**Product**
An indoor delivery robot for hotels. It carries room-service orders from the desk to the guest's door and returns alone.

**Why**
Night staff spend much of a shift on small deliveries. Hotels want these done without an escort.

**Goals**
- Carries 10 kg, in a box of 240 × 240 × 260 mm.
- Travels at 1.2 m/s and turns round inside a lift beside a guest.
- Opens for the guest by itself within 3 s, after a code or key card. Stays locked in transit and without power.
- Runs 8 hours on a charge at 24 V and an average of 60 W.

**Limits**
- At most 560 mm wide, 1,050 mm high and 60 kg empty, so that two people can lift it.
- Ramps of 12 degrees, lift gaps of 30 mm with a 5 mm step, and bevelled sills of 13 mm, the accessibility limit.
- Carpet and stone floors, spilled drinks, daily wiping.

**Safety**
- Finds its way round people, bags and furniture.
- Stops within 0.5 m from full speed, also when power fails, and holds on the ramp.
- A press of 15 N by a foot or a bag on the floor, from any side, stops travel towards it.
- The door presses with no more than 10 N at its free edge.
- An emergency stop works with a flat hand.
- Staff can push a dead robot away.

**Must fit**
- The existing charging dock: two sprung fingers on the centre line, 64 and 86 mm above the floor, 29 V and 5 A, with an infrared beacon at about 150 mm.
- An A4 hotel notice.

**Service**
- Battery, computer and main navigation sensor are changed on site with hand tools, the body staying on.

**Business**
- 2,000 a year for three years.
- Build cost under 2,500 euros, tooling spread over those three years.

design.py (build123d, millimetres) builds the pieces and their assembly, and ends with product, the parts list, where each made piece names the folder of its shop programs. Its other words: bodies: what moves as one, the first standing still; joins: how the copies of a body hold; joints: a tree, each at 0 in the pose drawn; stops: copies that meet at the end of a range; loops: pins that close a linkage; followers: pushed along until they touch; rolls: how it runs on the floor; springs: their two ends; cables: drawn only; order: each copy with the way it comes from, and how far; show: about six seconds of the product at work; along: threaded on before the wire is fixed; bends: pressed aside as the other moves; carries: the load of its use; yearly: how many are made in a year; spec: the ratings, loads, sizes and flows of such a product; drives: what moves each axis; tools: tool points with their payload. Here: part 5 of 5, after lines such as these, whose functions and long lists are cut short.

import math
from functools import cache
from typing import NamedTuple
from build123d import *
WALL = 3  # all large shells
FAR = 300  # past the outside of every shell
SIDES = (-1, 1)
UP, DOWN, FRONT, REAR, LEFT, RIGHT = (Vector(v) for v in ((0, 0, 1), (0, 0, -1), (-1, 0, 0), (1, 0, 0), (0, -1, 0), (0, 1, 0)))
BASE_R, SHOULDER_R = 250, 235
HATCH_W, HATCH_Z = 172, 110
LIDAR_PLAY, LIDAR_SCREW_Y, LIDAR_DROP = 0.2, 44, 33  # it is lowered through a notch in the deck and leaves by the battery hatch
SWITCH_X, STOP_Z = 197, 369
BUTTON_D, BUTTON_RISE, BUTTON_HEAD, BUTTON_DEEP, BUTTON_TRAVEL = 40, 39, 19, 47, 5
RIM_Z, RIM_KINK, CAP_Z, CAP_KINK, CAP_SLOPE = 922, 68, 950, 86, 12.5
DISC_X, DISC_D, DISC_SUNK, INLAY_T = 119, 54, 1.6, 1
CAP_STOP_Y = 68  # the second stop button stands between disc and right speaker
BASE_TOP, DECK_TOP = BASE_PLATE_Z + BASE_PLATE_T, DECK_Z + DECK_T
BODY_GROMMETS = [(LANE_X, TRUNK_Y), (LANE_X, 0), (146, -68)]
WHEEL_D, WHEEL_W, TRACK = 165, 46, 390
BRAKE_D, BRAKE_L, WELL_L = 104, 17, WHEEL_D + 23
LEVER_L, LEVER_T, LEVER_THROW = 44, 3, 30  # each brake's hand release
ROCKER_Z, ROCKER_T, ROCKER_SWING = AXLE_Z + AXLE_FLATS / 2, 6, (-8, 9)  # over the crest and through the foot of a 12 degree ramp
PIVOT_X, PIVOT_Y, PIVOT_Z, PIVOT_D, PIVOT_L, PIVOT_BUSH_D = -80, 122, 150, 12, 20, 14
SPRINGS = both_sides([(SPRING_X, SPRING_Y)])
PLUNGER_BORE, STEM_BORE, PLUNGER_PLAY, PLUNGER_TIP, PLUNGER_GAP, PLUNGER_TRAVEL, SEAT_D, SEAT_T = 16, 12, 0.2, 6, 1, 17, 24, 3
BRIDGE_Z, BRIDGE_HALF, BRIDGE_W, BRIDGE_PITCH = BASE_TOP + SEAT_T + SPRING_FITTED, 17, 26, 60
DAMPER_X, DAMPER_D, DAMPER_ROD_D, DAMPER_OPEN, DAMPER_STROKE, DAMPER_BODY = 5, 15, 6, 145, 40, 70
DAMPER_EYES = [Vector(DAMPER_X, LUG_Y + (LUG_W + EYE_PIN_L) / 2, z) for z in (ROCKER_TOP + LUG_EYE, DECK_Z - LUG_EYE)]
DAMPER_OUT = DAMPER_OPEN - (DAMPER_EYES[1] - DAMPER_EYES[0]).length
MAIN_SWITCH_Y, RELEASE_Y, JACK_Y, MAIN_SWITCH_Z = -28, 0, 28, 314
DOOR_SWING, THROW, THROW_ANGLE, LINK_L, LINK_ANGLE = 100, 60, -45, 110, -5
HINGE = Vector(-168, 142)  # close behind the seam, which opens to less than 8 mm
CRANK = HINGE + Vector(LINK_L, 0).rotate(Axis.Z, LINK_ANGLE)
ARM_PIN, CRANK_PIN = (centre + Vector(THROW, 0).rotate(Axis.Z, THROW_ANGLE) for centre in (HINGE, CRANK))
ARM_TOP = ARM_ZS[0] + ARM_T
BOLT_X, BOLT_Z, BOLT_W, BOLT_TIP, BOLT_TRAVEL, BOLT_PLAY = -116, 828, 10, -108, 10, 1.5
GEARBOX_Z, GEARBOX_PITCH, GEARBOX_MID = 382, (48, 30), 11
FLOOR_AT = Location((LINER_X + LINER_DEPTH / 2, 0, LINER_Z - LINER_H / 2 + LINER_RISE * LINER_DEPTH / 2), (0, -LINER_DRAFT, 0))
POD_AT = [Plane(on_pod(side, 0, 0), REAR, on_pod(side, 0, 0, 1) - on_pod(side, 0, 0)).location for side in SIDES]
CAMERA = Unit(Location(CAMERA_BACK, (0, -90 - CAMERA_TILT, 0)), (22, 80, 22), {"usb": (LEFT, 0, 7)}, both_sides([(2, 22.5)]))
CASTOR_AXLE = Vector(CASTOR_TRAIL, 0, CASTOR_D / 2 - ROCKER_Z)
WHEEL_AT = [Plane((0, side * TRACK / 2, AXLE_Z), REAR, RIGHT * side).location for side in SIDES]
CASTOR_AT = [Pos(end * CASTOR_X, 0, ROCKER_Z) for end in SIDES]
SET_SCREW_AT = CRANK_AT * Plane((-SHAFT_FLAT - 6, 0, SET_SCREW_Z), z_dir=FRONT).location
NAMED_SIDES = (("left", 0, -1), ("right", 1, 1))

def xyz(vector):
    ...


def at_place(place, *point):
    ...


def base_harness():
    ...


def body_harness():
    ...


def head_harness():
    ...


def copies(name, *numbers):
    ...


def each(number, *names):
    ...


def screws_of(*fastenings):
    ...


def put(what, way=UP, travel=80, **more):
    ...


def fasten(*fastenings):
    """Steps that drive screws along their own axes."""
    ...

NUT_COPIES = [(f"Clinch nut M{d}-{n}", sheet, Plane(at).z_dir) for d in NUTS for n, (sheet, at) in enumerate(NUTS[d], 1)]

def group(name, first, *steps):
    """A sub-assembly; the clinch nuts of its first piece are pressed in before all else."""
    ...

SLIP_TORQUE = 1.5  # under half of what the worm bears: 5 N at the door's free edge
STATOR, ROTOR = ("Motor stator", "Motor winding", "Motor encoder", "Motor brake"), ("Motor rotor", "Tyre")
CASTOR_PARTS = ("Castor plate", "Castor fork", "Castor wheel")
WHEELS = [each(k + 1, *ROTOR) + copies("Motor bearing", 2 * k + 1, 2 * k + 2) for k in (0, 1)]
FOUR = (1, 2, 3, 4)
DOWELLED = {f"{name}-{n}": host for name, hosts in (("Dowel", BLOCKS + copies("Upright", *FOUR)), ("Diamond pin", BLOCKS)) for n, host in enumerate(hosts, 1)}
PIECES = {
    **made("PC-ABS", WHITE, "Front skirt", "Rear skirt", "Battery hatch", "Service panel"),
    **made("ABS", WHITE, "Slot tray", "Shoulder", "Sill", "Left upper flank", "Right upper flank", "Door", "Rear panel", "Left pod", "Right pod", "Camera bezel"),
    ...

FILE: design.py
BODIES = {
    "frame": ["Base plate-1"],
    "rocker": [
        *each(1, "Rocker", "Castor plate", "Damper lug", "Damper pin"), *copies("Bump stop", *FOUR), *copies("Bump stop stud", *FOUR),
        *[copy for n in (1, 2) for copy in each(n, "Pivot block", "Dowel", "Diamond pin", "Shoulder screw", "Axle clamp", *STATOR)],
        *screws_of("pivot blocks", "axle clamps", "front castor", "lower lug"),
    ],
    "damper rod": ["Damper rod-1"],
    "damper": ["Damper tube-1"],
    **{f"{name} plunger": [f"Spring plunger-{k + 1}"] for name, k, _ in NAMED_SIDES},
    **{f"{name} brake lever": [f"Brake lever-{k + 1}"] for name, k, _ in NAMED_SIDES},
    "left wheel": WHEELS[0],
    "right wheel": WHEELS[1],
    "front fork": ["Castor fork-1"],
    "front castor": ["Castor wheel-1"],
    "rear fork": ["Castor fork-2"],
    "rear castor": ["Castor wheel-2"],
    "door": [
        *each(1, "Door", "Door lining", "Badge", "Keeper", "Hinge bar", "Link bush"), *copies("Insert", 5, 6, 7, 8),
        *[copy for n in (1, 2) for copy in each(n, "Hinge arm", "Hinge bush", "Door tape", "Door lens")],
        *screws_of("door", "lining", "keeper", "lower arm", "upper arm", "arm pin"),
    ],
    # A hand on the door slips the crank between the hub's linings, which spares the worm; here they are one body
    "crank": [*each(1, "Crank", "Slip hub", "Slip hub nut", "Door shaft", "Set screw"), "Link bush-2", *screws_of("crank pin")],
    "link": ["Link-1"],
    "bolt": ["Latch bolt-1"],
    "stop button": ["Stop button head-1", "Stop cover-1"],
    "cap stop button": ["Stop button head-2"],
    "flap": ["Switch flap-1"],
}

JOINS = [
    *[[f"Pivot bush-{n}", f"Hanger-{2 - n % 2}", "press"] for n in FOUR],
    *[[nut, sheet, "press"] for nut, sheet, _ in NUT_COPIES],
    # The inserts are pressed in hot, and their knurls are left out
    *[[f"Insert-{n}", f"{host}-1", "press"] for n, host in enumerate(["Left pod"] * 2 + ["Right pod"] * 2 + ["Door"] * 4 + ["Cap"] * 4, 1)],
    *[[copy, "Cap-1", "glue"] for copy in (*each(1, "Reader window", "Antenna window", "Card reader", "Antenna", "Microphone array"), *copies("Speaker", 1, 2))],
    ["Floor tray-1", "Liner-1", "rests"],
    ["Badge-1", "Door-1", "glue"],
    ["Camera window-1", "Camera bezel-1", "glue"],
    ["Dock window-1", "Service panel-1", "glue"],
    ["Battery pad-1", "Battery stop-1", "glue"],
    ["Stop cover-1", "Stop button head-1", "snap"],
    *[[copy, host, "press"] for copy, host in DOWELLED.items()],
    *[[copy, "Switch bracket-1", "snap"] for copy in each(1, "Main switch", "Brake release switch")],
    *[[copy, "Deck-1", "snap"] for copy in copies("Deck grommet", *FOUR, 5, 6)],
    *[[f"Grommet-{n}", f"{host}-1", "snap"] for n, host in enumerate(["Body plate"] * len(BODY_GROMMETS) + ["Top plate"], 1)],
]
for n, hand, end in ((1, "Left", "Front"), (2, "Right", "Rear")):
    JOINS += [
        [f"Axle clamp-{n}", f"Motor stator-{n}", "clamp"],
        [f"Base grommet-{n}", "Base plate-1", "snap"],
        [f"Hinge bush-{n}", f"Hinge arm-{n}", "press"],
        [f"Screw plug-{n}", "Battery hatch-1", "press"],
        [f"Tie mount-{n}", "Liner-1", "glue"],
        [f"Magnet-{n}", "Service panel-1", "glue"],
        [f"{hand} pod lens-1", f"{hand} pod-1", "glue"],
        [f"Pod light-{n}", f"{hand} upper flank-1", "glue"],
        [f"Rub strip-{n}", f"Touch strip-{n}", "glue"],
        *[[copy, f"{end} skirt-1", "glue"] for copy in each(n, "Touch strip", "Floor tape") + copies("Lead clip", 2 * n - 1, 2 * n)],
        *[[copy, f"{hand} lower flank-1", "glue"] for copy in each(n, "Waist tape", "Waist lens")],
        *[[copy, "Door-1", "glue"] for copy in each(n, "Door tape", "Door lens")],
    ]


def hinge(name, on_body, at, axis, **more):
    return {"name": name, "type": "hinge", "on": on_body, "moves": name, "at": xyz(at), "axis": xyz(axis), **more}


def slide(name, on_body, at, axis, span, **more):
    return {**hinge(name, on_body, at, axis), "type": "slide", "range": span, **more}


JOINTS = [
    hinge("rocker", "frame", (PIVOT_X, 0, PIVOT_Z), RIGHT, range=list(ROCKER_SWING)),
    hinge("damper rod", "rocker", DAMPER_EYES[0], RIGHT),
    slide("damper", "damper rod", (DAMPER_EYES[0] + DAMPER_EYES[1]) / 2, UP, [DAMPER_OUT - DAMPER_STROKE, DAMPER_OUT]),
    *[slide(f"{name} plunger", "frame", (*SPRINGS[k], BASE_TOP), UP, [0, PLUNGER_TRAVEL]) for name, k, _ in NAMED_SIDES],
    *[hinge(f"{name} brake lever", "rocker", at_place(WHEEL_AT[k], 0, 0, WHEEL_W / 2 + BRAKE_L), RIGHT, range=[0, LEVER_THROW], holds_by=each(k + 1, "Motor brake", "Brake lever")) for name, k, _ in NAMED_SIDES],
    *[hinge(f"{name} wheel", "rocker", WHEEL_AT[k].position, LEFT) for name, k, _ in NAMED_SIDES],
    hinge("front fork", "rocker", CASTOR_AT[0].position, UP),
    hinge("rear fork", "frame", CASTOR_AT[1].position, UP),
    *[hinge(f"{end} castor", f"{end} fork", at.position + CASTOR_AXLE, LEFT) for end, at in zip(("front", "rear"), CASTOR_AT)],
    slide("bolt", "frame", (BOLT_X, BOLT_TIP, BOLT_Z), RIGHT, [0, BOLT_TRAVEL]),
    hinge("door", "frame", HINGE + UP * ARM_TOP, DOWN, range=[0, DOOR_SWING], after={"bolt": BOLT_TRAVEL}),
    hinge("crank", "frame", CRANK + UP * GEARBOX_Z, DOWN),
    hinge("link", "crank", CRANK_PIN + UP * ARM_TOP, UP),
    slide("stop button", "frame", (SWITCH_X + BUTTON_RISE, 0, STOP_Z), FRONT, [0, BUTTON_TRAVEL]),
    slide("cap stop button", "frame", (DISC_X, CAP_STOP_Y, CAP_Z + BUTTON_RISE), DOWN, [0, BUTTON_TRAVEL]),
    slide("flap", "frame", (SHOULDER_R, 0, MAIN_SWITCH_Z), REAR, [0, 40], loose=True),  # held by its bead, and peeled out to reach switches and socket
]


def dowelled(*hosts):
    """Steps that press the dowels into their pieces, a diamond pin with its lands across the block, and stand these on their plate."""
    groups = [group(host.lower(), host, put([copy for copy, owner in DOWELLED.items() if owner == host], DOWN, 15)) for host in hosts]
    return [*groups, *[put(f"@{host.lower()}") for host in hosts]]


def chassis_steps():
    return [
        {"put": ["Base plate-1"]},
        put(copies("Post", *FOUR)), *dowelled("Hanger-1", "Hanger-2"), group("castor bracket", "Castor bracket-1"), put("@castor bracket", DOWN),
        group("rear stop", "Battery stop-1", put("Battery pad-1", FRONT)), put("@rear stop"), put(copies("Base grommet", 1, 2)),
        *fasten("posts", "hangers", "castor bracket", "rear stop"),
        put(each(2, *CASTOR_PARTS), DOWN), *fasten("rear castor"),
        put(copies("Pivot bush", 1, 2), LEFT, 20), put(copies("Pivot bush", 3, 4), RIGHT, 20),
        group(
            "rocker", "Rocker-1", *dowelled("Pivot block-1", "Pivot block-2"), put("Damper lug-1"), put(each(1, *CASTOR_PARTS), DOWN),
            *fasten("pivot blocks", "lower lug", "front castor"), *[put(each(n, "Bump stop stud", "Bump stop")) for n in FOUR],
            put(each(1, "Damper rod", "Damper tube"), RIGHT), put("Damper pin-1", RIGHT),
        ),
        put("@rocker", DOWN, 160), put("Shoulder screw-1", LEFT), put("Shoulder screw-2", RIGHT),
        *[put(each(k + 1, *STATOR, "Brake lever") + WHEELS[k], RIGHT * side, 120) for _, k, side in NAMED_SIDES],
        put(copies("Axle clamp", 1, 2), DOWN), *fasten("axle clamps"), *[put(copies(name, 1, 2)) for name in ("Spring plunger", "Spring", "Spring bridge")], *fasten("bridges"),
        group("battery cover", "Battery cover-1", put("Router-1"), *fasten("router")),
        put("@battery cover", UP, 140), put("Servo drive-1", UP, 140), *fasten("battery cover", "drive"),
        group("left angle", "Deck angle-1"), group("right angle", "Deck angle-2"), group("switch bracket", "Switch bracket-1"),
        group(
            "deck", "Deck-1", put(copies("Riser", *FOUR)), put("@left angle"), put("@right angle"), put(copies("Deck angle", 3, 4)), put("Damper lug-2", DOWN), put("Inertial sensor-1"),
            *fasten("risers", "angles", "upper lug", "imu"),
            put(copies("Deck grommet", *FOUR, 5, 6)), put(copies("Tray standoff", *FOUR)), put(copies("Board standoff", *FOUR, 5, 6)), put("Power board-1", UP, 160), *fasten("power board"),
            put("@switch bracket"), *fasten("switch bracket"), put(each(1, "Main switch", "Brake release switch"), REAR), put("Charge socket-1", REAR), put("Socket nut-1", FRONT),
            put(each(1, "Stop button body", "Stop button head"), REAR), put("Stop button nut-1", FRONT), put("Stop button contacts-1", FRONT),
        ),
        put("@deck", UP, 160), *fasten("deck"), put("Damper pin-2", RIGHT),
    ]


def skirt_steps():
    return [
        group("front skirt", "Front skirt-1", put("Touch strip-1", FRONT), put("Rub strip-1", FRONT), put("Floor tape-1", DOWN), put(copies("Lead clip", 1, 2), REAR)),
        group(
            "contacts", "Contact carrier-1", put(copies("Charge contact", 1, 2), REAR), *fasten("contacts"),
            *[put(copies(name, 1, 2), FRONT) for name in ("Contact sleeve", "Ring terminal", "Wave washer")], *fasten("lugs"),
        ),
        group("rear skirt", "Rear skirt-1", put("Touch strip-2", REAR), put("Rub strip-2", REAR), put("Floor tape-2", DOWN), put(copies("Lead clip", 3, 4), FRONT), put("@contacts", FRONT, FAR), *fasten("carrier")),
        put("@front skirt", FRONT, FAR), *fasten("front skirt"), put("Slot tray-1", UP, 140), *fasten("slot tray"),
        put("@rear skirt", REAR, FAR), *fasten("rear skirt", "skirts below"),
    ]


def flank_steps(name, k, side):
    hand, outward = name.capitalize(), Plane(POD_AT[k]).z_dir
    return [
        group(f"{name} lower flank", f"{hand} lower flank-1", put(f"Waist tape-{k + 1}", RIGHT * side), put(f"Waist lens-{k + 1}", RIGHT * side)),
        group(f"{name} pod", f"{hand} pod-1", put(f"{hand} pod lens-1", -outward), put(copies("Insert", 2 * k + 1, 2 * k + 2), -outward)),
        group(
            f"{name} upper flank", f"{hand} upper flank-1", put(each(k + 1, "Pod scanner", "Pod light"), outward), *fasten(f"{name} scanner"),
            put(f"@{name} pod", outward), *fasten(f"{name} pod"),
        ),
        put(f"@{name} lower flank", RIGHT * side, FAR), put(f"@{name} upper flank", RIGHT * side, FAR), *fasten(f"{name} flanks"),
    ]


def body_steps():
    return [
        group("left rail", "Panel rail-1"), group("right rail", "Panel rail-2"),
        group(
            "body frame", "Body plate-1", *dowelled(*copies("Upright", *FOUR)), put("@left rail"), put("@right rail"), put(each(1, "Hinge pin", "Crank stop")),
            *fasten("uprights", "rails below", "lower pin", "crank stop"),
            put(copies("Grommet", 1, 2, 3)), put("Shoulder-1", DOWN), *fasten("shoulder"),
        ),
        put("@body frame", UP, 120), *fasten("body plate"), put("Sill-1", FRONT), put(copies("End switch", 1, 2)), *fasten("sill", "end switches"),
        put(copies("Board standoff", 7, 8, 9, 10)), put("Door board-1"), *fasten("door board"),
        group("crank", "Slip hub-1", put("Crank-1", DOWN), put("Slip hub nut-1", DOWN)),
        group(
            "door drive", "Motor mount-1", put(each(1, "Door gearbox", "Door motor", "Door motor tags", "Door shaft")), *fasten("gearbox"),
            put("@crank", DOWN), put("Set screw-1", Plane(SET_SCREW_AT).z_dir, 15),
        ),
        put("@door drive"), *fasten("motor mount"),
        group("hinge", "Hinge bar-1", put("Hinge arm-1", DOWN), *fasten("lower arm"), put("Hinge bush-1", DOWN)),
        put("@hinge"), put("Link-1", UP, 30), put(copies("Link bush", 1, 2)), *fasten("arm pin", "crank pin"),
        put("Liner bearer-1", FRONT), *fasten("bearer"),
        *[step for named in NAMED_SIDES for step in flank_steps(*named)],
        group("liner", "Liner-1", put(copies("Tie mount", 1, 2), REAR), {"put": ["Floor tray-1"], "path": [xyz(UP * 30), xyz(FRONT * FAR)]}),
        put("@liner", UP, 560), *fasten("liner"), *[put(each(n, "Door buffer stud", "Door buffer"), FRONT) for n in (1, 2)],
        group("upper arm", "Hinge arm-2", put("Hinge bush-2")), put("@upper arm"), *fasten("upper arm"), put("Hinge pin-2"),
    ]

def closing_steps():
    return [
        group("screen", "Screen saddle-1", put("Touch screen-1"), *fasten("screen")),
        group("camera", "Camera bracket-1", put("Depth camera-1", Plane(CAMERA.place).z_dir), *fasten("camera")),
        group("head", "Top plate-1", put(each(1, "Latch", "Latch bolt"), DOWN), put("@screen"), put("Grommet-4"), *fasten("latch", "saddle")),
        put("@head", UP, 130), *fasten("top plate", "rails above", "upper pin"),
        group("bezel", "Camera bezel-1", put("Camera window-1", FRONT)), put("@bezel", FRONT), *fasten("bezel"), put("@camera"), *fasten("camera bracket"),
        group(
            "cap", "Cap-1", put(copies("Insert", 9, 10, 11, 12), DOWN), put(each(1, "Reader window", "Antenna window")),
            put([*each(1, "Card reader", "Antenna", "Microphone array"), *copies("Speaker", 1, 2)], DOWN), put(copies("Front standoff", 1, 2) + copies("Rear standoff", 1, 2), DOWN),
            put(each(2, "Stop button body", "Stop button head")), put("Stop button nut-2", DOWN), put("Stop button contacts-2", DOWN),
        ),
        put("@cap", UP, 120), *[{"put": screws_of(f"cap {end}"), "path": [xyz(DOWN * 28), xyz(way * 90)]} for end, way in (("front", FRONT), ("rear", REAR))],
        group(
            "door", "Door-1", put(copies("Insert", 5, 6, 7, 8), REAR), put(copies("Door tape", 1, 2), FRONT), put(copies("Door lens", 1, 2), FRONT), put("Badge-1", FRONT),
            put("Door lining-1", REAR), put("Keeper-1", REAR), *fasten("lining", "keeper"),
        ),
        put("@door", FRONT, 160, aside={"Latch bolt-1": [0, BOLT_TRAVEL, 0]}), *fasten("door"),
        put("Rear panel-1", REAR), *fasten("panel left", "panel right"),
        group("lidar", "Lidar plate-1", put("Lidar-1"), *fasten("lidar")),
        {"put": ["@lidar"], "path": [xyz(DOWN * LIDAR_DROP), xyz(FRONT * 120)]}, *fasten("lidar plate"),
        put("Battery-1", FRONT, FAR), put("Battery gate-1", FRONT), *fasten("gate"),
        {"put": ["Battery hatch-1"], "turn": {"at": [WALL - BASE_R, 0, HATCH_Z], "axis": xyz(LEFT), "angle": 7}, "path": [xyz(UP * 7), xyz(FRONT * 80)]},
        *fasten("hatch"), put(copies("Screw plug", 1, 2), FRONT),
        group("computer", "Computer shelf-1", put("Computer-1"), *fasten("computer")), put("@computer", REAR, 200), {"put": screws_of("shelf"), "path": [xyz(UP * 30), xyz(REAR * 150)]},
        group("dock bracket", "Dock bracket-1", put("Dock receiver-1", REAR), *fasten("receiver")),
        {"put": ["@dock bracket"], "path": [xyz(DOWN * 3.5), xyz(REAR * 80)]},
        *[{"put": [screw], "path": [xyz(DOWN * 12), xyz(RIGHT * side * 25), xyz(REAR * 80)]} for screw, side in zip(screws_of("dock bracket"), SIDES)],
        group("service panel", "Service panel-1", put("Dock window-1", FRONT), put(copies("Magnet", 1, 2), FRONT)),
        put("@service panel", REAR), put("Panel washer-1", REAR), *fasten("service panel"),
        put("Switch well-1", REAR), *fasten("well"), put("Switch flap-1", REAR), put("Stop cover-1", REAR),
    ]


product = {
    "name": "Hotel delivery robot",
    "yearly": 2000,
    "pieces": PIECES,
    "bodies": BODIES,
    "joins": JOINS,
    "joints": JOINTS,
    "loops": [{"between": ["link", "door"], "at": xyz(ARM_PIN + UP * ARM_TOP), "axis": xyz(UP)}, {"between": ["damper", "frame"], "at": xyz(DAMPER_EYES[1]), "axis": xyz(RIGHT)}],
    "followers": [{"joint": f"{name} plunger", "between": [f"Spring plunger-{k + 1}", "Rocker-1"], "toward": -1} for name, k, _ in NAMED_SIDES],
    "stops": [
        {"joint": "rocker", "at": ROCKER_SWING[1], "between": ["Bump stop-1", "Base plate-1"]},
        {"joint": "rocker", "at": ROCKER_SWING[0], "between": ["Bump stop-3", "Base plate-1"]},
        {"joint": "door", "at": 0, "between": ["Door lining-1", "Door buffer-1"]},
        {"joint": "door", "at": DOOR_SWING, "between": ["Crank-1", "Crank stop-1"]},
    ],
    "bends": [["Switch flap-1", "Switch well-1"]],
    "springs": [{"copy": f"Spring-{k + 1}", "from": [f"{name} plunger", [*SPRINGS[k], BASE_TOP + SEAT_T]], "to": ["frame", [*SPRINGS[k], BRIDGE_Z]]} for name, k, _ in NAMED_SIDES],
    "drives": [
        *[{"joint": f"{name} wheel", "by": each(k + 1, "Motor stator", "Motor rotor"), "rated": 6, "peak": 15, "speed": 830, "brake": True} for name, k, _ in NAMED_SIDES],  # 1.2 m/s; the brakes stop it in 0.3 m and hold it on 12 degrees
        {"joint": "door", "by": ["Door gearbox-1", "Door shaft-1"], "rated": SLIP_TORQUE, "peak": SLIP_TORQUE, "speed": 48},  # one to one, through slip hub, crank and link
        {"joint": "bolt", "by": ["Latch-1", "Latch bolt-1"], "rated": 5, "peak": 5, "speed": 100},
    ],
    "rolls": {"along": xyz(FRONT), "wheels": [["left wheel", "Tyre-1"], ["right wheel", "Tyre-2"], ["front castor", "Castor wheel-1"], ["rear castor", "Castor wheel-2"]]},
    "tools": [{"on": "Floor tray-1", "at": xyz(FLOOR_AT.position + UP * WALL), "payload_kg": 10}],
    "carries": [{"on": ["Floor tray-1"], "newtons": 100}],
    # Rails, all from the 24 V 25 Ah pack, which reaches the power board by a two-core 2.5 mm2 cable and an XT60 plug:
    #   drive    24 V, 17 A rated and 42 A for seconds, 30 A fuse, stop relay: the servo drive (XT60), and from it one cable to each hub motor
    #            with phases, brake, Hall and encoder lines
    #   logic    24 V, 5 A fuse, main switch: both converters, the floor tapes (behind a 0.3 A resettable fuse), the door board, the run rail,
    #            the touch screen (USB to the pod scanners, microphones and card reader; a pair to each speaker), and through 4k7 each the touch strips,
    #            whose loops feed the servo drive's forward and reverse stop inputs: a strip that is pressed or unplugged stops travel its way
    #   run      24 V 2 A through both contacts of each stop button, all in series: the relay's coil, the servo drive's torque-off input and brake output, door motor and latch.
    #            Without it all four drives are dead and the brakes on. The relay closes again only after the computer has precharged the drive rail
    #   brake    24 V 0.9 A to both brakes, through a diode each from the drive's brake output or from the release switch. That switch has a 1.5 A resettable
    #            fuse straight from pack and charger, so it works stopped or switched off; it drops the relay and tells the computer. With no supply, the levers serve
    #   12 V 3 A computer (USB to camera, inertial sensor and dock receiver; CAN to drive, door board and the pack's gauge; inputs for run, drive,
    #            dock, socket and release switch) and router (coax to the antenna): 2 A in all
    #   5 V 3 A  lidar, whose data go by Ethernet through the router
    #   charge   29 V 5 A from the contacts or the socket, through a diode and a 7.5 A fuse
    # Door board: a 3.6 A bridge for the door motor (limited to 1.1 A), low-side switches for the latch and the lights, inputs for end switches, bolt switch and run.
    # Cables of 2 mm and less to switches and motor, and those to the contacts, are single wires; the others carry both poles.
    # Cables end in the boards' keyed sockets, and those of the light tapes are potted in the shells' holes; only their runs are drawn
    "cables": base_harness() + body_harness() + head_harness(),
    "order": chassis_steps() + skirt_steps() + body_steps() + closing_steps(),
    "show": [
        {"light": True, "seconds": 0.3},
        {"move": {"roll": 700}, "seconds": 1.6},
        {"move": {"bolt": BOLT_TRAVEL}, "seconds": 0.2},
        {"move": {"door": DOOR_SWING}, "seconds": 2.1},
        {"move": {"door": 0}, "seconds": 2.1},
        {"move": {"bolt": 0}, "seconds": 0.2},
        {"move": {"roll": 550, "front fork": 180, "rear fork": 180}, "seconds": 0.6},
        {"move": {"roll": 0}, "seconds": 1.2},
    ],
    "spec": {"size": [2 * BASE_R, 2 * BASE_R, CAP_Z + BUTTON_RISE], "grams": 50000, "volts": 24, "watts": 60, "run_hours": 8},
}
